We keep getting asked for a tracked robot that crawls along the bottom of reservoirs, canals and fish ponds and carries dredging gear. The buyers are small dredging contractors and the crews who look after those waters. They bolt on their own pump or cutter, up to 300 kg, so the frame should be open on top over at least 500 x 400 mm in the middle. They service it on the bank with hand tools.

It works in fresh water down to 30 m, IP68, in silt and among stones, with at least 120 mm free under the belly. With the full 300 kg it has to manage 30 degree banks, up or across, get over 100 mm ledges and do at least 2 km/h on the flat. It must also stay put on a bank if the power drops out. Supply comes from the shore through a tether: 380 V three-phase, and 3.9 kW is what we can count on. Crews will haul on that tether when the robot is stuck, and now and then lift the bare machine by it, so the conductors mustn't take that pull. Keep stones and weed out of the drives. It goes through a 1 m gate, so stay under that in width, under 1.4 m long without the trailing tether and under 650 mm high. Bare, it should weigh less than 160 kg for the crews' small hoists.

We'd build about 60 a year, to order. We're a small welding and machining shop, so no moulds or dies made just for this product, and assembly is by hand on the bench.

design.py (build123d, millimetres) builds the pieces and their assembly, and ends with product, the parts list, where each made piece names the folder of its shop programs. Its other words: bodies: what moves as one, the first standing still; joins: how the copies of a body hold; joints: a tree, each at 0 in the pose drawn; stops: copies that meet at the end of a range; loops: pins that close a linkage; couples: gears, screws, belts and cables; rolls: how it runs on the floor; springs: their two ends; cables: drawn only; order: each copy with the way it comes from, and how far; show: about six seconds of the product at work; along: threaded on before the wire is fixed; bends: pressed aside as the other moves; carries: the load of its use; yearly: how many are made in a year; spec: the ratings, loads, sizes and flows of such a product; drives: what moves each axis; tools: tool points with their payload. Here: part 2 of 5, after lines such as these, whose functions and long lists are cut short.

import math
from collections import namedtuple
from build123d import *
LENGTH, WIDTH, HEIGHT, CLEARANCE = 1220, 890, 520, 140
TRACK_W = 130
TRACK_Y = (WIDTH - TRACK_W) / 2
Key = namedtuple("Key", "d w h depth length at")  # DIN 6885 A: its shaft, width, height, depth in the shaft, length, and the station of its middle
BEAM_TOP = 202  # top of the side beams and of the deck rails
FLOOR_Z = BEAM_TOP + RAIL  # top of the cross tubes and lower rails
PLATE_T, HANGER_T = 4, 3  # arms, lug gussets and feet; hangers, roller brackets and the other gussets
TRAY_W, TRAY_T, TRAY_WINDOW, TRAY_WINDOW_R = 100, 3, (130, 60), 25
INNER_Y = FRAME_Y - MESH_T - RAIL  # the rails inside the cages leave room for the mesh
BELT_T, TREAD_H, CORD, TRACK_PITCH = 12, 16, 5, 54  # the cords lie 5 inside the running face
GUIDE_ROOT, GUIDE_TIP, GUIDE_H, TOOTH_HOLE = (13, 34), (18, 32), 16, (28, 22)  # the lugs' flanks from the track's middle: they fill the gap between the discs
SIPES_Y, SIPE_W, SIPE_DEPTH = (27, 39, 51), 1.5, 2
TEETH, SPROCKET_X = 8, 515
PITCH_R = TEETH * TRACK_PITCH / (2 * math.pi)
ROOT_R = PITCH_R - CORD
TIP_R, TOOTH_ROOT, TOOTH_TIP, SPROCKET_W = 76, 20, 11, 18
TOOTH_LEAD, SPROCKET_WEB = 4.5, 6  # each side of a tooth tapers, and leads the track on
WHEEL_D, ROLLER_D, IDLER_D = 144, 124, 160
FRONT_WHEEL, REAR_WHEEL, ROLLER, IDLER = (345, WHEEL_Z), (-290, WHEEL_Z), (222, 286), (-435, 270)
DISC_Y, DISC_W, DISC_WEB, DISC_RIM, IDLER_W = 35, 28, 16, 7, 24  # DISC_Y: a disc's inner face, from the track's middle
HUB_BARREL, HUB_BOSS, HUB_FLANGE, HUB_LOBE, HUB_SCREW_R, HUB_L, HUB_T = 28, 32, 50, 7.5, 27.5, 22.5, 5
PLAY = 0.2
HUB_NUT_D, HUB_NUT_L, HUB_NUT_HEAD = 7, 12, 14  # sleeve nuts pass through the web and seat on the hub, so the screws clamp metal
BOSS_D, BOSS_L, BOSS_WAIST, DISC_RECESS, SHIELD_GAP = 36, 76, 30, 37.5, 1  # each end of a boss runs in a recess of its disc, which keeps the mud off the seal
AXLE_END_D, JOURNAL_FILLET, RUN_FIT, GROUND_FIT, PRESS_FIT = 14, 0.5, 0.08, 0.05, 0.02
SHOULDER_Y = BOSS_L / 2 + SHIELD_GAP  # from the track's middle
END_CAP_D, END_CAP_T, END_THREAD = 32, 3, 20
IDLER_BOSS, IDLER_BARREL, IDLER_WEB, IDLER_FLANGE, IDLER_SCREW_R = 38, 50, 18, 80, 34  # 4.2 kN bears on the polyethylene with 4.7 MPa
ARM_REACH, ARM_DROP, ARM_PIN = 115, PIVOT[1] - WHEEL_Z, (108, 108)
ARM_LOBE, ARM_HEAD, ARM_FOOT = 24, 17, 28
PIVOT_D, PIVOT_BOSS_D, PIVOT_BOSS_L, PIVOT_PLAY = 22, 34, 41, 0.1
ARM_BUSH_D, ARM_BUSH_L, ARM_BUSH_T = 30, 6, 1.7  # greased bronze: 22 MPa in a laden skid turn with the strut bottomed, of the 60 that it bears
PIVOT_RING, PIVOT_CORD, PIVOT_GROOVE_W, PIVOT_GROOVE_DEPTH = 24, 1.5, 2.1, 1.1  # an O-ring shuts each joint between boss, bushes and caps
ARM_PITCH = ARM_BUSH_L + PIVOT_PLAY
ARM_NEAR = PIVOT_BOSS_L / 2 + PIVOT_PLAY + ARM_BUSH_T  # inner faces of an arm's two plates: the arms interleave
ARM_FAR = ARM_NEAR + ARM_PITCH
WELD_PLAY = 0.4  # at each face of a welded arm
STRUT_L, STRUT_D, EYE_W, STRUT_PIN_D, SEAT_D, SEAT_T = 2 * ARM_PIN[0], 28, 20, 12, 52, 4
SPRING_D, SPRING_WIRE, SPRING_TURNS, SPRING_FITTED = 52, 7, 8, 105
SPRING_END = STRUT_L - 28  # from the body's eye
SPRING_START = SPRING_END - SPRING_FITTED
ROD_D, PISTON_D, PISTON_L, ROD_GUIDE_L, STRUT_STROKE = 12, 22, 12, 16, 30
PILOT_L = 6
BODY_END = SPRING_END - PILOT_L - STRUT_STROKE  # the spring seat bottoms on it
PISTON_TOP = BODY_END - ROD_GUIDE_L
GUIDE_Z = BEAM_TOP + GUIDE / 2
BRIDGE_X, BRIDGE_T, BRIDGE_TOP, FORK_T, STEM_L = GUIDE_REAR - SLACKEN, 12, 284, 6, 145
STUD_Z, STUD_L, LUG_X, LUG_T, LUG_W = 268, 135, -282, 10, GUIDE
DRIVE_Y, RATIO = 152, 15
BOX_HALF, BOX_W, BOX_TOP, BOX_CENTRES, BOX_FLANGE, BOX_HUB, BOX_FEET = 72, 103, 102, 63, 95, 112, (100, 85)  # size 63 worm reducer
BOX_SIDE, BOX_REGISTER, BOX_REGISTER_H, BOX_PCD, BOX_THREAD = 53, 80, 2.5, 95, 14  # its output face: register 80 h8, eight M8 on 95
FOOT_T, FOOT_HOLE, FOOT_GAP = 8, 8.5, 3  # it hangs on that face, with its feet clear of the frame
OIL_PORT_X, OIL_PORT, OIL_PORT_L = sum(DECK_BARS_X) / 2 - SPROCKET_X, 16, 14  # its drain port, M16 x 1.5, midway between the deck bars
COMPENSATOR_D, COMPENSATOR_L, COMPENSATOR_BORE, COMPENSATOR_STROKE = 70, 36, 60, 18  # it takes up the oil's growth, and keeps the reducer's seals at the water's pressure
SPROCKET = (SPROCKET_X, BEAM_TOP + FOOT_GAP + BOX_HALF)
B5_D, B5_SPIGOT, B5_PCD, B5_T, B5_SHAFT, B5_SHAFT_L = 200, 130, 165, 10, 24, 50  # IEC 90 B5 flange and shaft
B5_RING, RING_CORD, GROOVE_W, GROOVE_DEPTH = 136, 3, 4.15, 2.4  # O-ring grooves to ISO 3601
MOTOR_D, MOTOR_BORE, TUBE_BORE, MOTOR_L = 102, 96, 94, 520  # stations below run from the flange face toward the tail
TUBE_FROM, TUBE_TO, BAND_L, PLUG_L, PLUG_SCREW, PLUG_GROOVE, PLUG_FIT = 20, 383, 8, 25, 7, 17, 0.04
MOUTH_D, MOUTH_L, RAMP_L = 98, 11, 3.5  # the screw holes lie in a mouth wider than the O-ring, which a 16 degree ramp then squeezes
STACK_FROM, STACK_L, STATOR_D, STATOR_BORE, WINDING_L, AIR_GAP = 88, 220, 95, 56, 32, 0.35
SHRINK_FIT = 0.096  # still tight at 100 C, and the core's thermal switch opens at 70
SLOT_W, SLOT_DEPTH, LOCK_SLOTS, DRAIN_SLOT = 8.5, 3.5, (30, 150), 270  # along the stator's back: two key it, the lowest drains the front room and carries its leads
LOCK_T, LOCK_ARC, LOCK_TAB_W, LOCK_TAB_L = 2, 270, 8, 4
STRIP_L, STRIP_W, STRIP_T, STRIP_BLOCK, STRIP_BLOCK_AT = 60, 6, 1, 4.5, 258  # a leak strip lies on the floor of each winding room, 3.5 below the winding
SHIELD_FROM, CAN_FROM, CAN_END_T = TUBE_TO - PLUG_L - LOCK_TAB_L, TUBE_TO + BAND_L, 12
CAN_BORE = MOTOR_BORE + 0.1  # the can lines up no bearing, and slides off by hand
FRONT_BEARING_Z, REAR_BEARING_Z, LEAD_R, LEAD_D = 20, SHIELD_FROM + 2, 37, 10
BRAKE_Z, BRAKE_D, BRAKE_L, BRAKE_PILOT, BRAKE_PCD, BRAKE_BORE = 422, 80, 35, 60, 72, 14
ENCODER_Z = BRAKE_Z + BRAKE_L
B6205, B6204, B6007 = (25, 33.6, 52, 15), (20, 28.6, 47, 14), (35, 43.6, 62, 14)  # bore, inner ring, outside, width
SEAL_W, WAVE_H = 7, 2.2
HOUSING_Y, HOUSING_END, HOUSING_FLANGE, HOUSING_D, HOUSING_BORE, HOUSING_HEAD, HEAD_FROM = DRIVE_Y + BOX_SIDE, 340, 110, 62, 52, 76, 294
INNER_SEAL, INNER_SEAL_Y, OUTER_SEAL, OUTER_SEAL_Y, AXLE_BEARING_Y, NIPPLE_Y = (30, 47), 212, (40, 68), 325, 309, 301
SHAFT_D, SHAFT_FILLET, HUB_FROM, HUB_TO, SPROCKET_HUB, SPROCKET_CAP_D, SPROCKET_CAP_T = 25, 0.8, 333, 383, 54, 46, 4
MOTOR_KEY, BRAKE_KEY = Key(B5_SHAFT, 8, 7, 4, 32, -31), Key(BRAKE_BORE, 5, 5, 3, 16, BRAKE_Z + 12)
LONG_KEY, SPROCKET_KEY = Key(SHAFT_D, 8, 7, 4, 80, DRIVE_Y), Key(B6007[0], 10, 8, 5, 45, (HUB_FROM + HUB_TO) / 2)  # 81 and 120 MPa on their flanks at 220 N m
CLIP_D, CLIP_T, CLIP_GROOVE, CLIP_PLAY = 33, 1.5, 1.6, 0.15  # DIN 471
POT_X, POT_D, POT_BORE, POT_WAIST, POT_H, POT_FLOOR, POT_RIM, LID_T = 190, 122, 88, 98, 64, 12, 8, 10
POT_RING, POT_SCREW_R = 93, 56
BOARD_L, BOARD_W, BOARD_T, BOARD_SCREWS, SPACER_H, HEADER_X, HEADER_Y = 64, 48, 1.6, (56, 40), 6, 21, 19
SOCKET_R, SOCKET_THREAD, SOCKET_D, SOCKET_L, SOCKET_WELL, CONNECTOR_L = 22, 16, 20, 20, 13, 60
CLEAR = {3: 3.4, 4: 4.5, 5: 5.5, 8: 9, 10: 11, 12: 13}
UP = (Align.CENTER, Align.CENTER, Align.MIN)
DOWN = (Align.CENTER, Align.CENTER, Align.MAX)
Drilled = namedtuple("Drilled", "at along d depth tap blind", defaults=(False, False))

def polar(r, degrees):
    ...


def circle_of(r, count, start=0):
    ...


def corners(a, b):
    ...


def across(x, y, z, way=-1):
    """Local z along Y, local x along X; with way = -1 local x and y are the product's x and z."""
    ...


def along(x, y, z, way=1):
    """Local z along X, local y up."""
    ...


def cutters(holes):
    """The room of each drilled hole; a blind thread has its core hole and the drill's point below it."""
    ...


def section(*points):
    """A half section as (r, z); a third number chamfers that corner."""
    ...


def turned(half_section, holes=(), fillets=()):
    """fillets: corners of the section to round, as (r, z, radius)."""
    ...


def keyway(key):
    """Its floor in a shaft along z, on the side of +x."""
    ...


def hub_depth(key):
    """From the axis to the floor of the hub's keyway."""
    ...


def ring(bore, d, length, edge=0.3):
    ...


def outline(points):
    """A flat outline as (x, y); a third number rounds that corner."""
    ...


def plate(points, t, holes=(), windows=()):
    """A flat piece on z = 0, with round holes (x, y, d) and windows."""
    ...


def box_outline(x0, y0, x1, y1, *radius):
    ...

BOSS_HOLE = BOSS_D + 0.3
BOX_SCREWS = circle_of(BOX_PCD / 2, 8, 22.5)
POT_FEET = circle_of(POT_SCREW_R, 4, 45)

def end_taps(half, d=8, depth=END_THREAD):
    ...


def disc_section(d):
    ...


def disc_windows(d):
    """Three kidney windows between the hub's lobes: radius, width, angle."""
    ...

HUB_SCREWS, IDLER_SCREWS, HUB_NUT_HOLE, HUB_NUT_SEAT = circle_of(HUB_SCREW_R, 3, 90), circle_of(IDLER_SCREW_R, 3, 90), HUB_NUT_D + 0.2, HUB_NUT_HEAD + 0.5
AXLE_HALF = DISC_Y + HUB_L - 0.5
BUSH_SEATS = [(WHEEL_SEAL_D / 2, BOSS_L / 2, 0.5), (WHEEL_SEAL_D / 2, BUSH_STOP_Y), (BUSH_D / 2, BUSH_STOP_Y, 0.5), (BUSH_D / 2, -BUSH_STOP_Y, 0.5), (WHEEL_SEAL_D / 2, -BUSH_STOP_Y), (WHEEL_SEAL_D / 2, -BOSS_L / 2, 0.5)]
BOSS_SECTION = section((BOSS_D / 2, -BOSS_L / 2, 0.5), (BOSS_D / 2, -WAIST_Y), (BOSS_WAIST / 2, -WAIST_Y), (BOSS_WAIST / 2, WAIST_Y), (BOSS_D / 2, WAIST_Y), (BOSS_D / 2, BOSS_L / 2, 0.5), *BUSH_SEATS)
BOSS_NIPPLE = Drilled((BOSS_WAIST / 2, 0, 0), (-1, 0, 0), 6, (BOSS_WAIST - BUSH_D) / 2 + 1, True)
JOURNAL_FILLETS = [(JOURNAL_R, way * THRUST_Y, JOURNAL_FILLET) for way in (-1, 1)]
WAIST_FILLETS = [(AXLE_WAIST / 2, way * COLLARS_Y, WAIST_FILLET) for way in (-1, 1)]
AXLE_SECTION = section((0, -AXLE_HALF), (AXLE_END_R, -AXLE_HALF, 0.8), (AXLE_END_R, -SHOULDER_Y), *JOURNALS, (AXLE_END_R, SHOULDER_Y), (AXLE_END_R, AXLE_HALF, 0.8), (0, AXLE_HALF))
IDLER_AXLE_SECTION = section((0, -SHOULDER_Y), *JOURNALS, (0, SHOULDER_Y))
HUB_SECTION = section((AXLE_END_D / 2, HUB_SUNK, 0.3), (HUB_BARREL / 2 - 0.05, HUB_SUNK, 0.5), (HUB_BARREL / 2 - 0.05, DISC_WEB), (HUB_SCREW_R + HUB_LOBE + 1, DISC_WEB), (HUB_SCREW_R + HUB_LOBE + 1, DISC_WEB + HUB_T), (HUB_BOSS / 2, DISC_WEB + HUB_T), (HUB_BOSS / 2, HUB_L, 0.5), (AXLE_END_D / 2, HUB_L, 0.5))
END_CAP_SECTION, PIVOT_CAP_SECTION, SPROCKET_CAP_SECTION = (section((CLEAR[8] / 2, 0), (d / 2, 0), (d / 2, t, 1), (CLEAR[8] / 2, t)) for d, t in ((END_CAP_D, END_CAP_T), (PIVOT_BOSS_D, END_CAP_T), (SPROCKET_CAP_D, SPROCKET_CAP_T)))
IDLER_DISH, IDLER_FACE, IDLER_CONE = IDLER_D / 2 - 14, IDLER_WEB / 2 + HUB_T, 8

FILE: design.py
IDLER_SECTION = section((IDLER_BARREL / 2, -IDLER_WEB / 2), (IDLER_DISH, -IDLER_WEB / 2), (IDLER_DISH + 3, -IDLER_W / 2), (IDLER_D / 2, -IDLER_W / 2, 2), (IDLER_D / 2, IDLER_W / 2, 2), (IDLER_DISH + 3, IDLER_W / 2), (IDLER_DISH, IDLER_WEB / 2), (IDLER_BARREL / 2, IDLER_WEB / 2, 0.5))
IDLER_HUB_SECTION = section((IDLER_BOSS / 2, -BOSS_L / 2, 1), (IDLER_BOSS / 2, -IDLER_WEB / 2), (IDLER_BARREL / 2 - 0.05, -IDLER_WEB / 2, 1), (IDLER_BARREL / 2 - 0.05, IDLER_WEB / 2), (IDLER_FLANGE / 2, IDLER_WEB / 2),
                            (IDLER_FLANGE / 2, IDLER_FACE, 0.5), (IDLER_BOSS / 2, IDLER_FACE, IDLER_CONE), (IDLER_BOSS / 2, BOSS_L / 2, 1), *BUSH_SEATS)
IDLER_NIPPLE = Drilled((0, -(IDLER_BOSS + IDLER_CONE) / 2, IDLER_FACE + IDLER_CONE / 2), (0, *polar(1, -45)), 6, 7.5, True, True)  # square to the cone, and drilled on to the grease room
IDLER_HUB_HOLES = [Drilled((*p, IDLER_FACE), (0, 0, -1), CLEAR[5], HUB_T + 1) for p in IDLER_SCREWS] + [IDLER_NIPPLE, Drilled(IDLER_NIPPLE.at, IDLER_NIPPLE.along, 3, 19)]
IDLER_AXLE_TAPS = end_taps(SHOULDER_Y, 10, 18)


def make_wheel_boss():
    return turned(BOSS_SECTION, [BOSS_NIPPLE])


def make_wheel_axle():
    return turned(AXLE_SECTION, end_taps(AXLE_HALF), JOURNAL_FILLETS + WAIST_FILLETS)


def hub_outline():
    with BuildSketch() as lobes:
        Circle(HUB_FLANGE / 2)
        with Locations(*HUB_SCREWS):
            Circle(HUB_LOBE)
        fillet([v for v in lobes.vertices() if abs(math.hypot(v.X, v.Y) - HUB_FLANGE / 2) < 0.01 and min(math.dist((v.X, v.Y), p) for p in HUB_SCREWS) < HUB_LOBE + 0.01], 6)
    return lobes.sketch


def make_wheel_hub():
    with BuildPart() as hub:
        add(turned(HUB_SECTION))
        extrude(hub_outline(), 2 * HUB_L, both=True, mode=Mode.INTERSECT)
        with Locations(*HUB_SCREWS):
            Cylinder(CLEAR[5] / 2, 4 * HUB_L, mode=Mode.SUBTRACT)
    return hub.part


def kidneys(d):
    r, width, angle = disc_windows(d)
    with BuildSketch() as windows:
        for k in range(3):
            SlotArc(Edge.make_circle(r, start_angle=30 + 120 * k - angle / 2, end_angle=30 + 120 * k + angle / 2), width)
    return windows.sketch


def nut_seats(spots, face):
    """The room of the sleeve nuts, whose ends lie level with that face of the web."""
    hole, seat = HUB_NUT_HOLE / 2, HUB_NUT_SEAT / 2
    room = turned([(0, -DISC_W), (seat, -DISC_W), (seat, -HUB_NUT_L), (hole, -HUB_NUT_L), (hole, 0), (0, 0)])
    return [room.moved(Pos(*spot, face)) for spot in spots]


def wheel_disc(d):
    with BuildPart() as disc:
        add(turned(disc_section(d)))
        extrude(kidneys(d), DISC_WEB, dir=(0, 0, 1), mode=Mode.SUBTRACT)
        add(nut_seats(HUB_SCREWS, DISC_WEB), mode=Mode.SUBTRACT)
    return disc.part


def make_road_wheel():
    return wheel_disc(WHEEL_D)


def make_carrier_roller():
    return wheel_disc(ROLLER_D)


def make_end_cap():
    return turned(END_CAP_SECTION)


def make_idler():
    with BuildPart() as idler:
        add(turned(IDLER_SECTION))
        add(nut_seats(IDLER_SCREWS, IDLER_WEB / 2), mode=Mode.SUBTRACT)
    return idler.part


def make_idler_hub():
    return turned(IDLER_HUB_SECTION, IDLER_HUB_HOLES)


def make_idler_axle():
    return turned(IDLER_AXLE_SECTION, IDLER_AXLE_TAPS, JOURNAL_FILLETS + WAIST_FILLETS)


FORK_HALF = SHOULDER_Y + FORK_T
BRIDGE_TAP = [Drilled((0, STUD_Z - GUIDE_Z, BRIDGE_T), (0, 0, -1), 12, BRIDGE_T + 1, True)]


def make_fork_plate():
    """About the idler's axle, cranked down to the bridge."""
    x, low, high = BRIDGE_X - BRIDGE_T - IDLER[0], BEAM_TOP + 4 - IDLER[1], BEAM_TOP + 50 - IDLER[1]
    return plate([(x, low), (x, high), (x - 14, high, 20), (-16, 26, 18), (-26, -14, 18), (x - 30, low, 20)], FORK_T, [(0, 0, CLEAR[10] - 0.5)])


def make_fork_bridge():
    low, top, half = BEAM_TOP + 1 - GUIDE_Z, BRIDGE_TOP - GUIDE_Z, FORK_HALF + 3
    with BuildPart() as bridge:
        add(plate([(-half, low, 2), (half, low, 2), (half, 32, 6), (16, top, 6), (-16, top, 6), (-half, 32, 6)], BRIDGE_T, [(0, 0, 20)]))
        add(cutters(BRIDGE_TAP), mode=Mode.SUBTRACT)
    return bridge.part


# ================================================================ bogie and strut
PIVOT_HALF, PIVOT_R, SPACER_BORE = PIVOT_BOSS_L / 2 + 2 * ARM_PITCH + PIVOT_PLAY, PIVOT_D / 2 - 0.02, STRUT_PIN_D + 0.2
ARM_BUSH_BORE, ARM_BUSH_R = PIVOT_D + 0.06, ARM_BUSH_D / 2 + 0.025  # the bore closes by 0.04 when the bush is pressed in
# Grease goes round the pin's neck and along its groove to all four bushes
PIVOT_NIPPLE = Drilled((0, -PIVOT_BOSS_D / 2 + 0.05, PIVOT_BOSS_L / 2), (0, 1, 0), 6, (PIVOT_BOSS_D - PIVOT_D) / 2 + 1, True)
GREASE_WAY, NECK_W = Key(PIVOT_D, 3, 2, 1, 2 * PIVOT_HALF - 4, 0), 6
NECK_R, PIVOT_GROOVE = PIVOT_D / 2 - GREASE_WAY.depth - 0.5, (PIVOT_RING / 2, PIVOT_RING / 2 + PIVOT_GROOVE_W)
PIVOT_RINGS_Y = [PIVOT_BOSS_L / 2 + k * ARM_PITCH + (PIVOT_PLAY + PIVOT_GROOVE_DEPTH) / 2 for k in range(3)]
PIVOT_BOSS_SECTION = section((PIVOT_D / 2, 0, 0.5), (PIVOT_BOSS_D / 2 - 0.05, 0, 0.5), (PIVOT_BOSS_D / 2 - 0.05, PIVOT_BOSS_L, 0.5), (PIVOT_D / 2, PIVOT_BOSS_L, 0.5))
PIVOT_PIN_SECTION = section((0, -PIVOT_HALF), (PIVOT_R, -PIVOT_HALF, 0.5), (PIVOT_R, -NECK_W / 2), (NECK_R, -NECK_W / 2), (NECK_R, NECK_W / 2), (PIVOT_R, NECK_W / 2), (PIVOT_R, PIVOT_HALF, 0.5), (0, PIVOT_HALF))
ARM_BUSH_SECTION = section((ARM_BUSH_BORE / 2, -ARM_BUSH_T), (PIVOT_BOSS_D / 2, -ARM_BUSH_T), (PIVOT_BOSS_D / 2, 0), (ARM_BUSH_R, 0), (ARM_BUSH_R, ARM_BUSH_L - ARM_BUSH_T, 0.3), (ARM_BUSH_BORE / 2, ARM_BUSH_L - ARM_BUSH_T))
ARM_SPAN = ARM_NEAR + ARM_FAR + 2 * PLATE_T
E_CLIP_D, E_CLIP_T, PIN_HEAD_D, PIN_HEAD_T = 9, 1.1, 18, 3  # DIN 6799
PIN_R, PIN_GROOVE = (STRUT_PIN_D - RUN_FIT) / 2, ARM_SPAN + 2 * WELD_PLAY
STRUT_PIN_SECTION = section((0, -PIN_HEAD_T), (PIN_HEAD_D / 2, -PIN_HEAD_T, 1), (PIN_HEAD_D / 2, 0), (PIN_R, 0), (PIN_R, PIN_GROOVE), (E_CLIP_D / 2, PIN_GROOVE), (E_CLIP_D / 2, PIN_GROOVE + E_CLIP_T + 0.05), (PIN_R, PIN_GROOVE + E_CLIP_T + 0.05), (PIN_R, PIN_GROOVE + 3.5, 0.6), (0, PIN_GROOVE + 3.5))
SHORT_SPACER_SECTION, LONG_SPACER_SECTION = (ring(SPACER_BORE, 20, face - EYE_W / 2 - WELD_PLAY) for face in (ARM_NEAR, ARM_FAR))
SPRING_PILOT = SPRING_D / 2 - SPRING_WIRE - 0.5
PISTON_FLOOR, EYE_FLAT = PISTON_TOP - PISTON_L - STRUT_STROKE - 2, 14
STRUT_BODY_SECTION = section((0, -STRUT_D / 2), (STRUT_D / 2, -STRUT_D / 2, 3), (STRUT_D / 2, SPRING_START - 2 * SEAT_T), (SEAT_D / 2 - 5, SPRING_START - 2 * SEAT_T, 0.5), (SEAT_D / 2 - 5, SPRING_START - SEAT_T), (SEAT_D / 2, SPRING_START - SEAT_T, 0.5), (SEAT_D / 2, SPRING_START, 0.5),
                             (SPRING_PILOT, SPRING_START), (SPRING_PILOT, SPRING_START + PILOT_L, 1), (STRUT_D / 2, SPRING_START + PILOT_L), (STRUT_D / 2, BODY_END, 1), (ROD_D / 2, BODY_END), (ROD_D / 2, PISTON_TOP), (PISTON_D / 2, PISTON_TOP), (PISTON_D / 2, PISTON_FLOOR), (0, PISTON_FLOOR))
ROD_R, PISTON_R = (ROD_D - RUN_FIT) / 2, (PISTON_D - RUN_FIT) / 2
STRUT_ROD_SECTION = section((0, PISTON_TOP - PISTON_L), (PISTON_R, PISTON_TOP - PISTON_L), (PISTON_R, PISTON_TOP), (ROD_R, PISTON_TOP), (ROD_R, SPRING_END - PILOT_L), (SPRING_PILOT, SPRING_END - PILOT_L, 1), (SPRING_PILOT, SPRING_END), (SEAT_D / 2, SPRING_END, 0.5),
                            (SEAT_D / 2, SPRING_END + SEAT_T, 0.5), (STRUT_D / 2, SPRING_END + SEAT_T), (STRUT_D / 2, STRUT_L + STRUT_D / 2, 3), (0, STRUT_L + STRUT_D / 2))
ARM_BORES = [(0, 0, ARM_BUSH_D), (*ARM_PIN, STRUT_PIN_D)]


def make_pivot_boss():
    return turned(PIVOT_BOSS_SECTION, [PIVOT_NIPPLE])


def make_pivot_pin():
    with BuildPart() as pin:
        add(turned(PIVOT_PIN_SECTION, end_taps(PIVOT_HALF)))
        extrude(keyway(GREASE_WAY), GREASE_WAY.h, dir=(1, 0, 0), mode=Mode.SUBTRACT)
    return pin.part


def with_pivot_groove(half_section, face):
    """A turned piece with the O-ring's groove in its lower face."""
    inner, outer = PIVOT_GROOVE
    with BuildPart() as part:
        add(turned(half_section))
        with BuildSketch(Plane.XY.offset(face)):
            Circle(outer)
            Circle(inner, mode=Mode.SUBTRACT)
        extrude(amount=PIVOT_GROOVE_DEPTH, mode=Mode.SUBTRACT)
    return part.part


def make_arm_bush():
    return with_pivot_groove(ARM_BUSH_SECTION, -ARM_BUSH_T)


def make_pivot_cap():
    return with_pivot_groove(PIVOT_CAP_SECTION, 0)


def make_arm_plate():
    """A bell crank about the pivot: the wheel below, the strut above."""
    (px, py), head, low = ARM_PIN, ARM_HEAD, -ARM_DROP - ARM_FOOT
    return plate([(-ARM_LOBE, ARM_LOBE, 23), (-ARM_LOBE, -ARM_LOBE, 23), (ARM_REACH - 45, -ARM_LOBE, 35), (ARM_REACH - ARM_FOOT + 3, low, 26), (ARM_REACH + ARM_FOOT + 2, low, 24),
                  (px + head - 1, py + head, 15), (px - head + 1, py + head, 15), (px - head - 8, ARM_LOBE, 45)], PLATE_T, [(ARM_REACH, -ARM_DROP, BOSS_HOLE), *ARM_BORES])


def make_strut_pin():
    return turned(STRUT_PIN_SECTION)


def make_short_spacer():
    return turned(SHORT_SPACER_SECTION)


def make_long_spacer():
    return turned(LONG_SPACER_SECTION)


def strut_half(half_section, eye_z):
    """A half of the bought shock absorber, with two flats and the bushed hole of its eye."""
    with BuildPart() as half:
        add(turned(half_section))
        with Locations(*[(0, way * (EYE_W + STRUT_D) / 2, eye_z) for way in (-1, 1)]):
            Box(2 * STRUT_D, STRUT_D, 2 * EYE_FLAT, mode=Mode.SUBTRACT)
        with Locations(across(0, 0, eye_z)):
            Cylinder(STRUT_PIN_D / 2, STRUT_D, mode=Mode.SUBTRACT)
    return half.part


def make_strut_body():
    return strut_half(STRUT_BODY_SECTION, 0)


def make_strut_rod():
    return strut_half(STRUT_ROD_SECTION, STRUT_L)


def make_strut_spring():
    """Its ends are ground flat."""
    coil = Edge.make_helix(SPRING_FITTED / SPRING_TURNS, SPRING_FITTED, (SPRING_D - SPRING_WIRE) / 2)
    with BuildPart() as spring:
        with BuildSketch(Plane(coil @ 0, z_dir=coil % 0)):
            Circle(SPRING_WIRE / 2)
        sweep(path=coil, is_frenet=True)
        split(bisect_by=Plane.XY)
        split(bisect_by=Plane.XY.offset(SPRING_FITTED), keep=Keep.BOTTOM)
    return spring.part


# ================================================================ sprocket and its axle; z is the distance from the robot's middle
# The housing is centred on the reducer's register, so that its one floating bearing lies in line with the reducer's own
SHAFT_R, LAND_R, JOURNAL_SEAT_R, COLLAR_R, SPROCKET_SEAT_R = SHAFT_D / 2 - 0.01, INNER_SEAL[0] / 2, B6007[0] / 2 + 0.006, OUTER_SEAL[0] / 2, SPROCKET_KEY.d / 2 - 0.01  # g6, h8, k6, h8, g6
HOLLOW_FROM, HOLLOW_TO, COLLAR_Y, SHAFT_TO = DRIVE_Y - BOX_HUB / 2, DRIVE_Y + BOX_HUB / 2, AXLE_BEARING_Y + B6007[3], HUB_TO - 0.5
SHAFT_FROM, CLIP_Y = HOLLOW_FROM + 0.5, AXLE_BEARING_Y - CLIP_PLAY - CLIP_GROOVE
CONE_FROM, SEAT_FROM = CLIP_Y - 14, CLIP_Y - 4
AXLE_SEAT_R, REGISTER_R, SEAL_BACK = B6007[2] / 2 + 0.015, BOX_REGISTER / 2 + 0.02, INNER_SEAL_Y + SEAL_W  # G7, H7
HOUSING_SECTION = section((REGISTER_R, HOUSING_Y, 0.5), (HOUSING_FLANGE / 2, HOUSING_Y, 0.5), (HOUSING_FLANGE / 2, INNER_Y, 0.5), (HOUSING_D / 2, INNER_Y, 2), (HOUSING_D / 2, HEAD_FROM), (HOUSING_HEAD / 2, HEAD_FROM), (HOUSING_HEAD / 2, HOUSING_END, 1),
                          (OUTER_SEAL[1] / 2, HOUSING_END, 1), (OUTER_SEAL[1] / 2, OUTER_SEAL_Y), (AXLE_SEAT_R, OUTER_SEAL_Y, 0.8), (AXLE_SEAT_R, AXLE_BEARING_Y - 3), (HOUSING_BORE / 2, AXLE_BEARING_Y - 3), (HOUSING_BORE / 2, SEAL_BACK + 7), (21, SEAL_BACK + 7), (21, SEAL_BACK),
                          (INNER_SEAL[1] / 2, SEAL_BACK), (INNER_SEAL[1] / 2, HOLLOW_TO + 1, 1), (REGISTER_R, HOLLOW_TO + 1))
HOUSING_HOLES = [Drilled((*p, HOUSING_Y), (0, 0, 1), CLEAR[8], INNER_Y - HOUSING_Y + 1) for p in BOX_SCREWS] + [Drilled((HOUSING_HEAD / 2, 0, NIPPLE_Y), (-1, 0, 0), 6, (HOUSING_HEAD - HOUSING_BORE) / 2 + 1, True)]
SHAFT_SECTION = section((0, SHAFT_FROM), (SHAFT_R, SHAFT_FROM, 1.5), (SHAFT_R, HOLLOW_TO), (LAND_R, HOLLOW_TO, 0.5), (LAND_R, CONE_FROM), (JOURNAL_SEAT_R, SEAT_FROM), (JOURNAL_SEAT_R, CLIP_Y), (CLIP_D / 2, CLIP_Y), (CLIP_D / 2, CLIP_Y + CLIP_GROOVE),
                        (JOURNAL_SEAT_R, CLIP_Y + CLIP_GROOVE), (JOURNAL_SEAT_R, COLLAR_Y), (COLLAR_R, COLLAR_Y), (COLLAR_R, HUB_FROM, 0.5), (SPROCKET_SEAT_R, HUB_FROM), (SPROCKET_SEAT_R, SHAFT_TO, 0.8), (0, SHAFT_TO))
SHAFT_FILLETS = [(r, z, SHAFT_FILLET) for r, z in ((SHAFT_R, HOLLOW_TO), (JOURNAL_SEAT_R, COLLAR_Y), (SPROCKET_SEAT_R, HUB_FROM))]
SHAFT_TAPS = [Drilled((0, 0, z), (0, 0, way), 8, END_THREAD, True, True) for z, way in ((SHAFT_FROM, 1), (SHAFT_TO, -1))]
MUD_RING_Y = OUTER_SEAL_Y + SEAL_W
MUD_RING_SECTION = ring(SPROCKET_HUB + 1, OUTER_SEAL[1] + 3 * PRESS_FIT, HOUSING_END - MUD_RING_Y, 0.5)
TOOTH_FROM, TOOTH_TO, RECESS_R = TRACK_Y - SPROCKET_W / 2, TRACK_Y + SPROCKET_W / 2, 54
LEAD_FROM, INNER_RECESS = ROOT_R + 2, (SPROCKET_HUB / 2 + 4, RECESS_R + 1, HUB_TO - SPROCKET_WEB - TOOTH_FROM)  # the recess: inner and outer radius, depth
SPROCKET_SECTION = section((SPROCKET_KEY.d / 2, HUB_FROM, 0.8), (SPROCKET_HUB / 2, HUB_FROM, 1), (SPROCKET_HUB / 2, TOOTH_FROM, 2), (LEAD_FROM, TOOTH_FROM), (TIP_R + 1.5, TOOTH_FROM + TOOTH_LEAD), (TIP_R + 1.5, TOOTH_TO - TOOTH_LEAD), (LEAD_FROM, TOOTH_TO),
                           (RECESS_R + 2, TOOTH_TO), (RECESS_R, HUB_TO), (SPROCKET_KEY.d / 2, HUB_TO, 0.5))


def make_axle_housing():
    return turned(HOUSING_SECTION, HOUSING_HOLES)


def make_mud_ring():
    """It closes the housing to a narrow gap round the sprocket's hub; fresh grease passes the seal and flushes the gap."""
    return turned(MUD_RING_SECTION)


def make_sprocket_cap():
    return turned(SPROCKET_CAP_SECTION)


def make_drive_shaft():
    with BuildPart() as shaft:
        add(turned(SHAFT_SECTION, SHAFT_TAPS, SHAFT_FILLETS))
        for key in (LONG_KEY, SPROCKET_KEY):
            extrude(keyway(key), key.h, dir=(1, 0, 0), mode=Mode.SUBTRACT)
    return shaft.part


def sprocket_outline():
    base = math.sqrt(ROOT_R**2 - TOOTH_ROOT**2 / 4)
    with BuildSketch() as teeth:
        Circle(ROOT_R)
        with PolarLocations(0, TEETH):
            add(outline([(base, -TOOTH_ROOT / 2), (TIP_R, -TOOTH_TIP / 2, 3), (TIP_R, TOOTH_TIP / 2, 3), (base, TOOTH_ROOT / 2)]))
        roots = [v for v in teeth.vertices() if abs(math.hypot(v.X, v.Y) - ROOT_R) < 0.01 and abs(math.degrees(math.atan2(v.Y, v.X)) % (360 / TEETH) - 180 / TEETH) > 1]
        fillet(roots, 4.5)
    return teeth.sketch


def make_sprocket():
    inner, outer, depth = INNER_RECESS
    with BuildPart() as sprocket:
        add(turned(SPROCKET_SECTION))
        with BuildSketch(Plane.XY.offset(TOOTH_FROM)):
            Circle(outer)
            Circle(inner, mode=Mode.SUBTRACT)
        extrude(amount=depth, mode=Mode.SUBTRACT)
        extrude(sprocket_outline(), WIDTH, dir=(0, 0, 1), mode=Mode.INTERSECT)
        Box(hub_depth(SPROCKET_KEY), SPROCKET_KEY.w, WIDTH, align=(Align.MIN, Align.CENTER, Align.MIN), mode=Mode.SUBTRACT)
    return sprocket.part


# ================================================================ track (bought)
TRACK_WHEELS = [(*REAR_WHEEL, WHEEL_D / 2), (*FRONT_WHEEL, WHEEL_D / 2), (*SPROCKET, ROOT_R), (*ROLLER, ROLLER_D / 2), (*IDLER, IDLER_D / 2)]


def track_line(lift):
    """The loop round the wheels, lift outside the running face, from the sprocket on."""
    wheels = TRACK_WHEELS[2:] + TRACK_WHEELS[:2]
    normals = [math.degrees(math.atan2(b[1] - a[1], b[0] - a[0]) - math.acos((a[2] - b[2]) / math.dist(a[:2], b[:2]))) for a, b in zip(wheels, wheels[1:] + wheels[:1])]
    on = lambda wheel, angle: Vector(*wheel[:2]) + Vector(*polar(wheel[2] + lift, angle))
    edges = []
    for k, wheel in enumerate(wheels):
        come, go = normals[k - 1], normals[k]
        edges.append(Edge.make_three_point_arc(on(wheel, come), on(wheel, come + (go - come) % 360 / 2), on(wheel, go)))
        edges.append(Edge.make_line(on(wheel, go), on(wheels[(k + 1) % len(wheels)], go)))
    return edges, -normals[-1] * math.pi / 180 * PITCH_R


CORD_LINE, FIRST_HOLE = track_line(CORD)
TRACK_LENGTH = sum(edge.length for edge in CORD_LINE)
LINKS = round(TRACK_LENGTH / TRACK_PITCH)


def on_track(links):
    """On the running face, so many pitches from the sprocket's level tooth: x along the track, y across it, z outward."""
    run = (FIRST_HOLE + links * TRACK_LENGTH / LINKS) % TRACK_LENGTH
    for edge in CORD_LINE:
        if run <= edge.length:
            ahead = edge.tangent_at(run / edge.length)
            out = Vector(ahead.Y, -ahead.X, 0)
            return Plane(edge.position_at(run / edge.length) - out * CORD, x_dir=ahead, z_dir=out).location
        run -= edge.length


def block(base, top, z0, z1):
    return Solid.make_loft([Wire.make_polygon([(*p, z) for p in points]) for points, z in ((base, z0), (top, z1))], ruled=True)


def tread_bar(way):
    half, crest = TRACK_W / 2 - 0.5, BELT_T + TREAD_H
    with BuildPart() as bar:
        add(block([(-22, way * 14), (11, way * 14), (20, way * half), (-16, way * half)], [(-14, way * 18), (3, way * 18), (8, way * (half - 5)), (-3, way * (half - 5))], BELT_T - 4, crest))
        with Locations(*[(0, way * y, crest) for y in SIPES_Y]):
            Box(TRACK_PITCH, SIPE_W, 2 * SIPE_DEPTH, mode=Mode.SUBTRACT)
    return bar.part


def make_track():
    root, crest, (hole_l, hole_w) = BELT_T - 4, BELT_T + TREAD_H, TOOTH_HOLE
    bars = [tread_bar(way) for way in (1, -1)]
    crown = block(box_outline(-12, -24, 12, 24), box_outline(-6, -15, 6, 15), root, crest - 2)
    guides = [block(box_outline(-12, way * GUIDE_ROOT[0], 12, way * GUIDE_ROOT[1]), box_outline(-5, way * GUIDE_TIP[0], 5, way * GUIDE_TIP[1]), 2, -GUIDE_H) for way in (1, -1)]
    hole = block(box_outline(-hole_l / 2, -hole_w / 2, hole_l / 2, hole_w / 2), box_outline(-hole_l / 2, -hole_w / 2, hole_l / 2, hole_w / 2), -3, BELT_T + 2)
    with BuildPart() as track:
        extrude(Face(Wire(track_line(BELT_T)[0]), [Wire(track_line(0)[0])]), TRACK_W / 2, both=True)
        add([hole.moved(on_track(k)) for k in range(LINKS)], mode=Mode.SUBTRACT)
        add([shape.moved(on_track(k + 0.5)) for k in range(LINKS) for shape in (crown, *guides)])
        add([bar.moved(on_track(k + phase)) for k in range(LINKS) for bar, phase in zip(bars, (0.3, 0.8))])
    return track.part


# ================================================================ worm reducer (bought), about its output: x to the worm's cap, z up
WORM_R, WHEEL_BEARING, WORM_BEARING, INPUT_BEARING = 18, (45, 75, 16), (25, 52, 15), (35, 55, 10)
WHEEL_BEARING_Y, WORM_BEARING_X, INPUT_BEARING_X, WORM_CAP_D = 28, 46, -60, 52
B5_BOLTS = circle_of(B5_PCD / 2, 4, 45)

def make_reducer_case():
    h, w, worm = BOX_HALF, BOX_W / 2, along(0, 0, BOX_CENTRES)
    mid, tall = (BOX_TOP - h) / 2, BOX_TOP + h
    with BuildPart() as case:
        with Locations((0, 0, mid)):
            Box(2 * h, BOX_W, tall)
        fillet(case.edges().filter_by(Axis.Y), 4)
        with Locations((0, w, mid), (0, -w, mid)):  # sunk sides inside a square rim
            Box(2 * h - 14, 26, tall - 14, mode=Mode.SUBTRACT)
        with Locations(*[(i * h, j * w, mid) for i in (-1, 1) for j in (-1, 1)]):  # relief between the corner pads
            Box(6, 40, tall - 64, mode=Mode.SUBTRACT)
        with Locations(*[(h, y, -46) for y in range(-24, 25, 8)]):  # ribs low on the face
            Box(12, 4.5, 40, mode=Mode.SUBTRACT)
        with Locations((h, 0, 4)):  # a sunk field below the cap, with the oil plug on its boss and a rib under it
            Box(12, 52, 52, mode=Mode.SUBTRACT)
        with Locations(along(h - 6, 0, 21)):
            Cylinder(10, 6, align=UP)
            with Locations((0, -26, 0)):
                Box(4, 36, 6, align=UP)
        add(hexagon(8, 4).moved(along(h - 4, 0, 21)), mode=Mode.SUBTRACT)
        with Locations(*[(0, y, BOX_TOP) for y in range(-24, 25, 8)]):  # and on top
            Box(2 * h - 24, 4.5, 8, mode=Mode.SUBTRACT)
        with Locations(*[along(h - 3.5, j * BOX_FEET[1] / 2, z) for j in (-1, 1) for z in (-50, 80)]):  # holes of the upright mounting
            Cylinder(4.25, 8, mode=Mode.SUBTRACT)
        with Locations(*[(i * (h - 7), j * (w - 6.5), mid) for i in (-1, 1) for j in (-1, 1)]):
            Box(5, 13, tall - 64)
        with Locations(*[(i * BOX_FEET[0] / 2, j * (w - 9.5), -h) for i in (-1, 1) for j in (-1, 1)]):  # feet
            Box(24, 19, FOOT_T, align=UP)
        with Locations(across(0, 0, 0)):  # side covers with their bolting flanges
            Cylinder(64, 2 * 44)
            Cylinder(43, 2 * BOX_SIDE)
            Cylinder(BOX_REGISTER / 2, 2 * (BOX_SIDE + BOX_REGISTER_H))
            with Locations(*BOX_SCREWS):
                Cylinder(7.5, 2 * BOX_SIDE)
            with PolarLocations(57.5, 8, 22.5):  # a rib from each boss to the rim
                Box(12, 4, 2 * 50)
        for way in (-1, 1):
            with Locations(across(0, way * 44, 0, way)):
                with PolarLocations(57.5, 8):
                    Cylinder(5, 6, align=UP)
            with Locations(across(0, way * BOX_SIDE, 0, way)):
                with Locations(*BOX_SCREWS):
                    Cylinder(4, BOX_THREAD, align=DOWN, mode=Mode.SUBTRACT)
            with Locations(across(0, way * 50, 0, way)):
                with PolarLocations(57.5, 8):
                    Cylinder(2.6, 3, align=DOWN, mode=Mode.SUBTRACT)
        add(turned([(0, -BOX_FLANGE), (B5_D / 2, -BOX_FLANGE), (B5_D / 2, 10 - BOX_FLANGE), (B5_SPIGOT / 2 + 6, 10 - BOX_FLANGE), (42, 2 - h), (0, 2 - h)]).moved(worm))
        rib = plate([(40, 9 - BOX_FLANGE), (B5_D / 2 - 6, 9 - BOX_FLANGE), (B5_D / 2 - 6, 12 - BOX_FLANGE), (40, 1 - h)], 4)  # behind the flange
        add([rib.moved(worm * Rot(0, 0, angle) * across(0, 2, 0)) for angle in range(0, 360, 90)])
        with Locations(across(0, 0, 0)):  # oil room and bearing seats
            Cylinder(58, 2 * WHEEL_BEARING_Y, mode=Mode.SUBTRACT)
            Cylinder(WHEEL_BEARING[1] / 2, BOX_HUB, mode=Mode.SUBTRACT)
        add(turned([(0, -BOX_FLANGE), (B5_SPIGOT / 2 + 0.03, -BOX_FLANGE), (B5_SPIGOT / 2 + 0.03, 5 - BOX_FLANGE), (INPUT_BEARING[1] / 2, -h - 2), (INPUT_BEARING[1] / 2, INPUT_BEARING_X + INPUT_BEARING[2]), (24, INPUT_BEARING_X + INPUT_BEARING[2]),
                    (24, WORM_BEARING_X), (WORM_CAP_D / 2, WORM_BEARING_X), (WORM_CAP_D / 2, h), (0, h)]).moved(worm), mode=Mode.SUBTRACT)
        with Locations(*[along(-BOX_FLANGE, y, BOX_CENTRES + z) for y, z in B5_BOLTS]):
            Cylinder(5, 11, align=UP, mode=Mode.SUBTRACT)
        with Locations(*[(x, y, -h) for x, y in corners(*BOX_FEET)]):
            Cylinder(FOOT_HOLE / 2, FOOT_T, align=UP, mode=Mode.SUBTRACT)
            with Locations((0, 0, FOOT_T)):  # room for the nuts
                Box(20, 20, 14, align=UP, mode=Mode.SUBTRACT)
        with Locations((OIL_PORT_X, 0, -h)):
            Cylinder(OIL_PORT / 2, 2 * OIL_PORT_L, align=UP, mode=Mode.SUBTRACT)
    return case.part


def make_reducer_worm():
    """Along z, which is the case's x; hollow for the motor's shaft."""
    r, start = INPUT_BEARING[0] / 2, 10 - BOX_FLANGE
    crests = [p for z in range(-25, 20, 10) for p in ((11.5, z), (WORM_R, z + 3), (WORM_R, z + 5), (11.5, z + 8))]
    with BuildPart() as worm:
        add(turned([(B5_SHAFT / 2 + 0.02, start), (r, start), (r, INPUT_BEARING_X + INPUT_BEARING[2]), (20, INPUT_BEARING_X + INPUT_BEARING[2]), (20, -40), (11.5, -34), *crests, (11.5, 34), (15, 40), (15, WORM_BEARING_X), (WORM_BEARING[0] / 2, WORM_BEARING_X), (WORM_BEARING[0] / 2, WORM_BEARING_X + 16), (0, WORM_BEARING_X + 16), (0, -43), (B5_SHAFT / 2 + 0.02, -43)]))
        with Locations((0, 0, -43)):
            Box(MOTOR_KEY.w, hub_depth(MOTOR_KEY), 60, align=(Align.CENTER, Align.MIN, Align.MAX), mode=Mode.SUBTRACT)
    return worm.part


def make_reducer_wheel():
    r, half, throat = WHEEL_BEARING[0] / 2, BOX_HUB / 2, BOX_CENTRES - WORM_R - 0.5
    upper = [(throat, 4), (throat + 6, 14), (36, 14), (36, 8), (r + 4, 8), (r + 4, WHEEL_BEARING_Y), (r, WHEEL_BEARING_Y), (r, half), (SHAFT_D / 2 + 0.8, half), (SHAFT_D / 2, half - 0.8)]
    with BuildPart() as wheel:
        add(turned(upper + [(a, -z) for a, z in upper[::-1]]))
        Box(hub_depth(LONG_KEY), LONG_KEY.w, BOX_HUB, align=(Align.MIN, Align.CENTER, Align.CENTER), mode=Mode.SUBTRACT)
    return wheel.part


def bearing(bore, d, width):
    """One piece, with the shields sunk between its rings."""
    a, b = (bore / 2 + f * (d - bore) / 2 for f in (0.3, 0.7))
    return turned([(bore / 2, 0), (a, 0), (a, 1), (b, 1), (b, 0), (d / 2, 0), (d / 2, width), (b, width), (b, width - 1), (a, width - 1), (a, width), (bore / 2, width)])


def make_reducer_cap():
    r = WORM_CAP_D / 2
    return turned([(0, 6), (r - 3, 6), (r - 3, 0), (r, 0), (r, 8), (0, 8)])


def make_oil_compensator():
    """It seats on z = 0, and is drawn at half stroke; the water reaches its diaphragm through the hexagon."""
    r, bore, neck, way, wall = COMPENSATOR_D / 2, COMPENSATOR_BORE / 2, OIL_PORT / 2, 3, 3
    oil, back = wall + COMPENSATOR_STROKE / 2, COMPENSATOR_L - wall
    with BuildPart() as compensator:
        add(hexagon(22, 5, COMPENSATOR_L))
        Cylinder(way, 2 * COMPENSATOR_L, align=UP, mode=Mode.SUBTRACT)
        add(turned(section((way, 2 - OIL_PORT_L), (neck, 2 - OIL_PORT_L, 0.7), (neck, 0), (r, 0, 1), (r, COMPENSATOR_L, 2), (way, COMPENSATOR_L), (way, back), (bore, back), (bore, oil + wall), (0, oil + wall), (0, oil), (bore, oil), (bore, wall), (way, wall))))
    return compensator.part


# ================================================================ motor; z runs from its flange face to its tail
PLUG_R, STEP_R, GROOVE_R, MOTOR_R = (MOTOR_BORE - PLUG_FIT) / 2, MOUTH_D / 2 - 0.05, MOTOR_BORE / 2 - GROOVE_DEPTH, MOTOR_D / 2
JOINTS = [(TUBE_FROM, 1), (TUBE_TO, -1), (CAN_FROM, 1)]  # each plug's shoulder, and the way it enters


def plug(shoulder, way, length=PLUG_L):
    """From the shoulder: screws first, then the O-ring, so that no screw hole reaches the dry side."""
    z = lambda run: shoulder + way * run
    return [(STEP_R, z(0)), (STEP_R, z(MOUTH_L), 0.5), (PLUG_R, z(MOUTH_L)), (PLUG_R, z(PLUG_GROOVE)), (GROOVE_R, z(PLUG_GROOVE)), (GROOVE_R, z(PLUG_GROOVE + GROOVE_W)), (PLUG_R, z(PLUG_GROOVE + GROOVE_W)), (PLUG_R, z(length), 1)]


def mouth(shoulder, way, bore=MOTOR_BORE):
    """The shell's bore over a plug, from its end to the foot of the ramp."""
    return [(MOUTH_D / 2, shoulder, 0.4), (MOUTH_D / 2, shoulder + way * MOUTH_L), (bore / 2, shoulder + way * (MOUTH_L + RAMP_L))]


def plug_screws(shoulder, way):
    return [((*polar(MOTOR_R, angle), shoulder + way * PLUG_SCREW), (*polar(1, angle), 0)) for angle in (90, 210, 330)]


def plug_taps(*joints):
    return [Drilled(tuple(Vector(at) - Vector(out) * (MOTOR_R - STEP_R)), tuple(-Vector(out)), 5, 7.5, True, True) for joint in joints for at, out in plug_screws(*joint)]


def shell_holes(*joints):
    return [Drilled(at, tuple(-Vector(out)), CLEAR[5], 5) for joint in joints for at, out in plug_screws(*joint)]


SPIGOT_L, SEAL_D = 3.5, 40
SEAT_R, RING_R = B6205[2] / 2 + 0.015, B6205[0] / 2 + 0.006  # G7 and m5: only the inner ring is pressed
REAR_SEAT_R, REAR_SEAT_FLOOR = B6204[2] / 2 + 0.015, REAR_BEARING_Z + B6204[3] + WAVE_H  # G7: the ring slides as the rotor warms
FLANGE_SECTION = section((SEAL_D / 2, -SPIGOT_L, 1), (B5_SPIGOT / 2, -SPIGOT_L, 0.5), (B5_SPIGOT / 2, 0), (B5_D / 2, 0, 0.5), (B5_D / 2, B5_T, 1), (MOTOR_R, B5_T, 6), (MOTOR_R, TUBE_FROM), *plug(*JOINTS[0]),
                         (32, TUBE_FROM + PLUG_L, 1), (32, FRONT_BEARING_Z + B6205[3] + 2), (SEAT_R, FRONT_BEARING_Z + B6205[3] + 2, 1), (SEAT_R, FRONT_BEARING_Z), (18, FRONT_BEARING_Z), (18, 2 * SEAL_W + 1 - SPIGOT_L), (SEAL_D / 2, 2 * SEAL_W + 1 - SPIGOT_L))
FLANGE_HOLES = [Drilled((*p, 0), (0, 0, 1), CLEAR[10], B5_T + 1) for p in B5_BOLTS]
TUBE_SECTION = section((MOTOR_R, TUBE_FROM), (MOTOR_R, TUBE_TO), *mouth(*JOINTS[1]), (MOTOR_BORE / 2, SHIELD_FROM - 1), (STATOR_D / 2, SHIELD_FROM - 3), (STATOR_D / 2, STACK_FROM), (TUBE_BORE / 2, STACK_FROM),
                       (TUBE_BORE / 2, TUBE_FROM + PLUG_L + 3), (MOTOR_BORE / 2, TUBE_FROM + PLUG_L + 1), *mouth(*JOINTS[0])[::-1])
SHIELD_SECTION = section((REAR_SEAT_R, SHIELD_FROM, 1), *plug(*JOINTS[1], TUBE_TO - SHIELD_FROM)[::-1], (MOTOR_R, TUBE_TO, 0.4), (MOTOR_R, CAN_FROM, 0.4), *plug(*JOINTS[2]), (BRAKE_D / 2, CAN_FROM + PLUG_L), (BRAKE_D / 2, BRAKE_Z, 0.5),
                         (BRAKE_PILOT / 2, BRAKE_Z, 0.5), (BRAKE_PILOT / 2, REAR_SEAT_FLOOR + 6), (16, REAR_SEAT_FLOOR + 6), (16, REAR_SEAT_FLOOR), (REAR_SEAT_R, REAR_SEAT_FLOOR))
ENCODER_SCREWS, BRAKE_SCREWS, MOTOR_EARTH_AT, CAN_EARTH_AT, SENSOR_WAY = circle_of(27, 2), circle_of(BRAKE_PCD / 2, 3, 90), polar(38, 330), (-24, 0), 240
FLANGE_EARTH, FLANGE_BOND = Drilled((*MOTOR_EARTH_AT, TUBE_FROM + PLUG_L), (0, 0, -1), 4, 7, True, True), Drilled((0, 12 - B5_D / 2, B5_T), (0, 0, -1), 5, B5_T + 1, True)
SHIELD_HOLES = ([Drilled((*polar(LEAD_R, angle), SHIELD_FROM), (0, 0, 1), LEAD_D, BRAKE_Z - SHIELD_FROM + 1) for angle in (DRAIN_SLOT, SENSOR_WAY)]  # one for power and earth, one for the sensors
                + [Drilled((*MOTOR_EARTH_AT, SHIELD_FROM), (0, 0, 1), 4, 7, True, True)] + [Drilled((*p, BRAKE_Z), (0, 0, -1), 4, 11.5, True, True) for p in BRAKE_SCREWS])
CAN_FLOOR, CAN_SOCKETS, CAN_PROBE_AT = MOTOR_L - CAN_END_T, [(0, -SOCKET_R), (0, SOCKET_R)], (0, -36)  # power below, signals above
CAN_SECTION = section((0, CAN_FLOOR), (CAN_BORE / 2, CAN_FLOOR, 2), *mouth(*JOINTS[2], CAN_BORE)[::-1], (MOTOR_R, CAN_FROM), (MOTOR_R, MOTOR_L, 4), (0, MOTOR_L))
CAN_TAPS = [Drilled((*p, MOTOR_L), (0, 0, -1), SOCKET_THREAD, CAN_END_T + 1, True) for p in CAN_SOCKETS]
CAN_EARTH = Drilled((*CAN_EARTH_AT, CAN_FLOOR), (0, 0, 1), 4, 7, True, True)
STACK_TO, LOCK_R, NOTCH_DEPTH = STACK_FROM + STACK_L, STATOR_D / 2 - 0.05, LOCK_TAB_L + 0.5
LOCK_L, LOCK_START = SHIELD_FROM - STACK_TO - 0.5, 90 - LOCK_ARC / 2
STRIPS_Z = (TUBE_FROM + PLUG_L + 7, SHIELD_FROM - 7)


def face_groove(bore):
    """The groove for a face O-ring of that bore: inner and outer radius."""
    return bore / 2, bore / 2 + GROOVE_W


def make_motor_flange():
    inner, outer = face_groove(B5_RING)
    with BuildPart() as flange:
        add(turned(FLANGE_SECTION, FLANGE_HOLES + [FLANGE_EARTH, FLANGE_BOND] + plug_taps(JOINTS[0])))
        with BuildSketch():
            Circle(outer)
            Circle(inner, mode=Mode.SUBTRACT)
        extrude(amount=GROOVE_DEPTH, mode=Mode.SUBTRACT)
    return flange.part


def make_motor_tube():
    return turned(TUBE_SECTION, shell_holes(*JOINTS[:2]))


def lock_notches():
    """In the shield's nose, open to its rim."""
    with BuildSketch(Plane.XY.offset(SHIELD_FROM)) as notches:
        for angle in LOCK_SLOTS:
            SlotCenterPoint(polar(LOCK_R + 2, angle), polar(LOCK_R - LOCK_T - 0.5, angle), SLOT_W)
    return notches.sketch


def make_motor_shield():
    with BuildPart() as shield:
        add(turned(SHIELD_SECTION, SHIELD_HOLES + plug_taps(*JOINTS[1:])))
        extrude(lock_notches(), NOTCH_DEPTH, dir=(0, 0, 1), mode=Mode.SUBTRACT)
    return shield.part


def curved_strip(r, t, z0, z1, middle, arc):
    """Part of a tube of outer radius r, so many degrees round about the angle middle."""
    with BuildPart() as strip:
        with BuildSketch(Plane.XZ.rotated((0, 0, middle - arc / 2))):
            Polygon(*box_outline(r - t, z0, r, z1), align=None)
        revolve(axis=Axis.Z, revolution_arc=arc)
    return strip.part


def make_stator_lock():
    """Rolled, and open at the bottom. Its tabs key the stator to the shield, and its body keeps the stator on the tube's shoulder, hot or cold."""
    tab = math.degrees(LOCK_TAB_W / (LOCK_R - LOCK_T / 2))
    with BuildPart() as lock:
        add(curved_strip(LOCK_R, LOCK_T, 0, LOCK_L, LOCK_START + LOCK_ARC / 2, LOCK_ARC))
        add([curved_strip(LOCK_R, LOCK_T, -LOCK_TAB_L, LOCK_L + LOCK_TAB_L, angle, tab) for angle in LOCK_SLOTS])
    return lock.part


def make_leak_strip():
    """Its leads end in a potted block."""
    r = TUBE_BORE / 2
    with BuildPart() as strip:
        add(curved_strip(r, STRIP_T, -STRIP_W / 2, STRIP_W / 2, DRAIN_SLOT, math.degrees(STRIP_L / r)))
        add(curved_strip(r, STRIP_BLOCK, -STRIP_W / 2, STRIP_W / 2, STRIP_BLOCK_AT, 10))
    return strip.part


def make_tail_can():
    return turned(CAN_SECTION, CAN_TAPS + [CAN_EARTH] + shell_holes(JOINTS[2]))


SET_SCREW = Drilled((12, 0, 32), (-1, 0, 0), 4, 7, True)
ENCODER_TAPS = [Drilled((*p, BRAKE_L), (0, 0, -1), 3, 8, True, True) for p in ENCODER_SCREWS]
BRAKE_HUB, DISC_D, DISC_FROM, DISC_TO = 24, 58, 4, 9


def make_stator():
    r, bore, end = (STATOR_D + SHRINK_FIT) / 2, STATOR_BORE / 2, STACK_TO
    with BuildPart() as stator:
        add(turned(section((bore, STACK_FROM), (bore + 2, STACK_FROM), (bore + 2, STACK_FROM - WINDING_L, 3), (r - 5, STACK_FROM - WINDING_L, 3), (r - 5, STACK_FROM), (r, STACK_FROM), (r, end), (r - 5, end), (r - 5, end + WINDING_L, 3), (bore + 2, end + WINDING_L, 3), (bore + 2, end), (bore, end))))
        with Locations(*[Rot(0, 0, angle) * Pos(STATOR_D / 2, 0, STACK_FROM) for angle in (*LOCK_SLOTS, DRAIN_SLOT)]):
            Box(2 * SLOT_DEPTH, SLOT_W, STACK_L, align=UP, mode=Mode.SUBTRACT)
    return stator.part


def make_rotor():
    core, end, front, rear = STATOR_BORE / 2 - AIR_GAP, STACK_FROM + STACK_L, FRONT_BEARING_Z + B6205[3], REAR_BEARING_Z + B6204[3]
    with BuildPart() as rotor:
        add(turned(section((0, -B5_SHAFT_L), (B5_SHAFT / 2, -B5_SHAFT_L, 1), (B5_SHAFT / 2, -8), (RING_R, -6), (RING_R, front), (15, front), (15, STACK_FROM - 10), (core - 2, STACK_FROM - 10), (core - 2, STACK_FROM), (core, STACK_FROM), (core, end), (core - 2, end), (core - 2, end + 10),
                           (13, end + 10), (13, REAR_BEARING_Z), (B6204[0] / 2 + 0.006, REAR_BEARING_Z), (B6204[0] / 2 + 0.006, rear + 2, 0.8), (9, rear + 2), (9, BRAKE_Z),
                           (BRAKE_BORE / 2 - 0.01, BRAKE_Z), (BRAKE_BORE / 2 - 0.01, ENCODER_Z - 1, 0.5), (6, ENCODER_Z - 1), (6, ENCODER_Z + 38, 0.5), (0, ENCODER_Z + 38))))
        for key in (MOTOR_KEY, BRAKE_KEY):
            extrude(keyway(key).rotate(Axis.Z, 90), key.h, dir=(0, 1, 0), mode=Mode.SUBTRACT)
    return rotor.part


def make_brake_body():
    """Friction flange, armature and magnet in one, with a spigot for the shield; the encoder sits on its back."""
    bore, room, spigot = BRAKE_HUB / 2 + 1, DISC_D / 2 + 1, BRAKE_PILOT / 2 - 0.02
    return turned(section((bore, -2), (spigot, -2, 0.5), (spigot, 0), (BRAKE_D / 2, 0, 0.5), (BRAKE_D / 2, BRAKE_L, 0.5), (bore, BRAKE_L), (bore, DISC_TO + PLAY), (room, DISC_TO + PLAY), (room, DISC_FROM - PLAY), (bore, DISC_FROM - PLAY)),
                  ENCODER_TAPS + [Drilled((*p, BRAKE_L), (0, 0, -1), CLEAR[4], BRAKE_L + 1) for p in BRAKE_SCREWS])


def make_brake_rotor():
    """Hub and lined disc, released; the hub lies between the shaft's shoulder and the encoder's hub."""
    bore, r = BRAKE_BORE / 2, BRAKE_HUB / 2
    with BuildPart() as rotor:
        add(turned(section((bore, 0, 0.5), (r, 0), (r, DISC_FROM), (DISC_D / 2, DISC_FROM), (DISC_D / 2, DISC_TO), (r, DISC_TO), (r, BRAKE_L - 0.5), (bore, BRAKE_L - 0.5))))
        Box(BRAKE_KEY.w, hub_depth(BRAKE_KEY), BRAKE_L, align=(Align.CENTER, Align.MIN, Align.MIN), mode=Mode.SUBTRACT)
    return rotor.part


def make_encoder_body():
    with BuildPart() as body:
        with BuildSketch():
            SlotOverall(62, 10)
            with Locations(*ENCODER_SCREWS):
                Circle(CLEAR[3] / 2, mode=Mode.SUBTRACT)
        extrude(amount=2)
        Cylinder(22, 26, align=UP)
        Cylinder(9.05, 26, align=UP, mode=Mode.SUBTRACT)
    return body.part


def make_encoder_hub():
    return turned([(6, -0.5), (9, -0.5), (9, 26.3), (12, 26.3), (12, 36), (6, 36)], [SET_SCREW])


# ================================================================ junction pot and tether
POT_Z = FLOOR_Z + TRAY_T
LID_SCREWS, LID_SOCKETS, PROBE_AT = circle_of(POT_SCREW_R, 6), circle_of(SOCKET_R, 3, -120), (-BOARD_L / 2 - 5, 0)  # sockets: left motor, tether, right motor
POT_SECTION = section((0, 0), (POT_D / 2, 0, 0.5), (POT_D / 2, POT_RIM), (POT_WAIST / 2, POT_RIM), (POT_WAIST / 2, POT_H - POT_RIM), (POT_D / 2, POT_H - POT_RIM), (POT_D / 2, POT_H, 0.5), (POT_BORE / 2, POT_H, 0.5), (POT_BORE / 2, POT_FLOOR, 1), (0, POT_FLOOR))
POT_TOP_HOLES = [Drilled((*p, POT_H), (0, 0, -1), 5, POT_RIM + 1, True) for p in LID_SCREWS] + [Drilled((*p, POT_FLOOR), (0, 0, -1), 3, 7.5, True, True) for p in corners(*BOARD_SCREWS)]
POT_FOOT_HOLES = [Drilled((*p, 0), (0, 0, 1), 5, POT_RIM + 1, True) for p in POT_FEET]
LID_TOP = LID_T - 3
LID_SECTION = section((0, -3), (POT_BORE / 2 - 0.1, -3, 1), (POT_BORE / 2 - 0.1, 0), (POT_D / 2, 0, 0.5), (POT_D / 2, LID_TOP, 0.5), (0, LID_TOP))
LID_HOLES = [Drilled((*p, LID_TOP), (0, 0, -1), CLEAR[5], LID_TOP + 1) for p in LID_SCREWS] + [Drilled((*p, LID_TOP), (0, 0, -1), SOCKET_THREAD, LID_T + 1, True) for p in LID_SOCKETS]


def make_junction_pot():
    inner, outer = face_groove(POT_RING)
    with BuildPart() as pot:
        add(turned(POT_SECTION, POT_TOP_HOLES + POT_FOOT_HOLES))
        with BuildSketch(Plane.XY.offset(POT_H)):
            Circle(outer)
            Circle(inner, mode=Mode.SUBTRACT)
        extrude(amount=-GROOVE_DEPTH, mode=Mode.SUBTRACT)
    return pot.part


def make_pot_lid():
    return turned(LID_SECTION, LID_HOLES)


def make_junction_board():
    return plate(box_outline(-BOARD_L / 2, -BOARD_W / 2, BOARD_L / 2, BOARD_W / 2), BOARD_T, [(*p, 3.2) for p in corners(*BOARD_SCREWS)])


def make_leak_probe():
    with BuildPart() as probe:
        Box(8, 20, 6, align=UP)
        with Locations((0, 0, 1)):
            with GridLocations(1, 6, 1, 2):
                Cylinder(0.6, 9, rotation=(0, -90, 0), align=UP)
    return probe.part
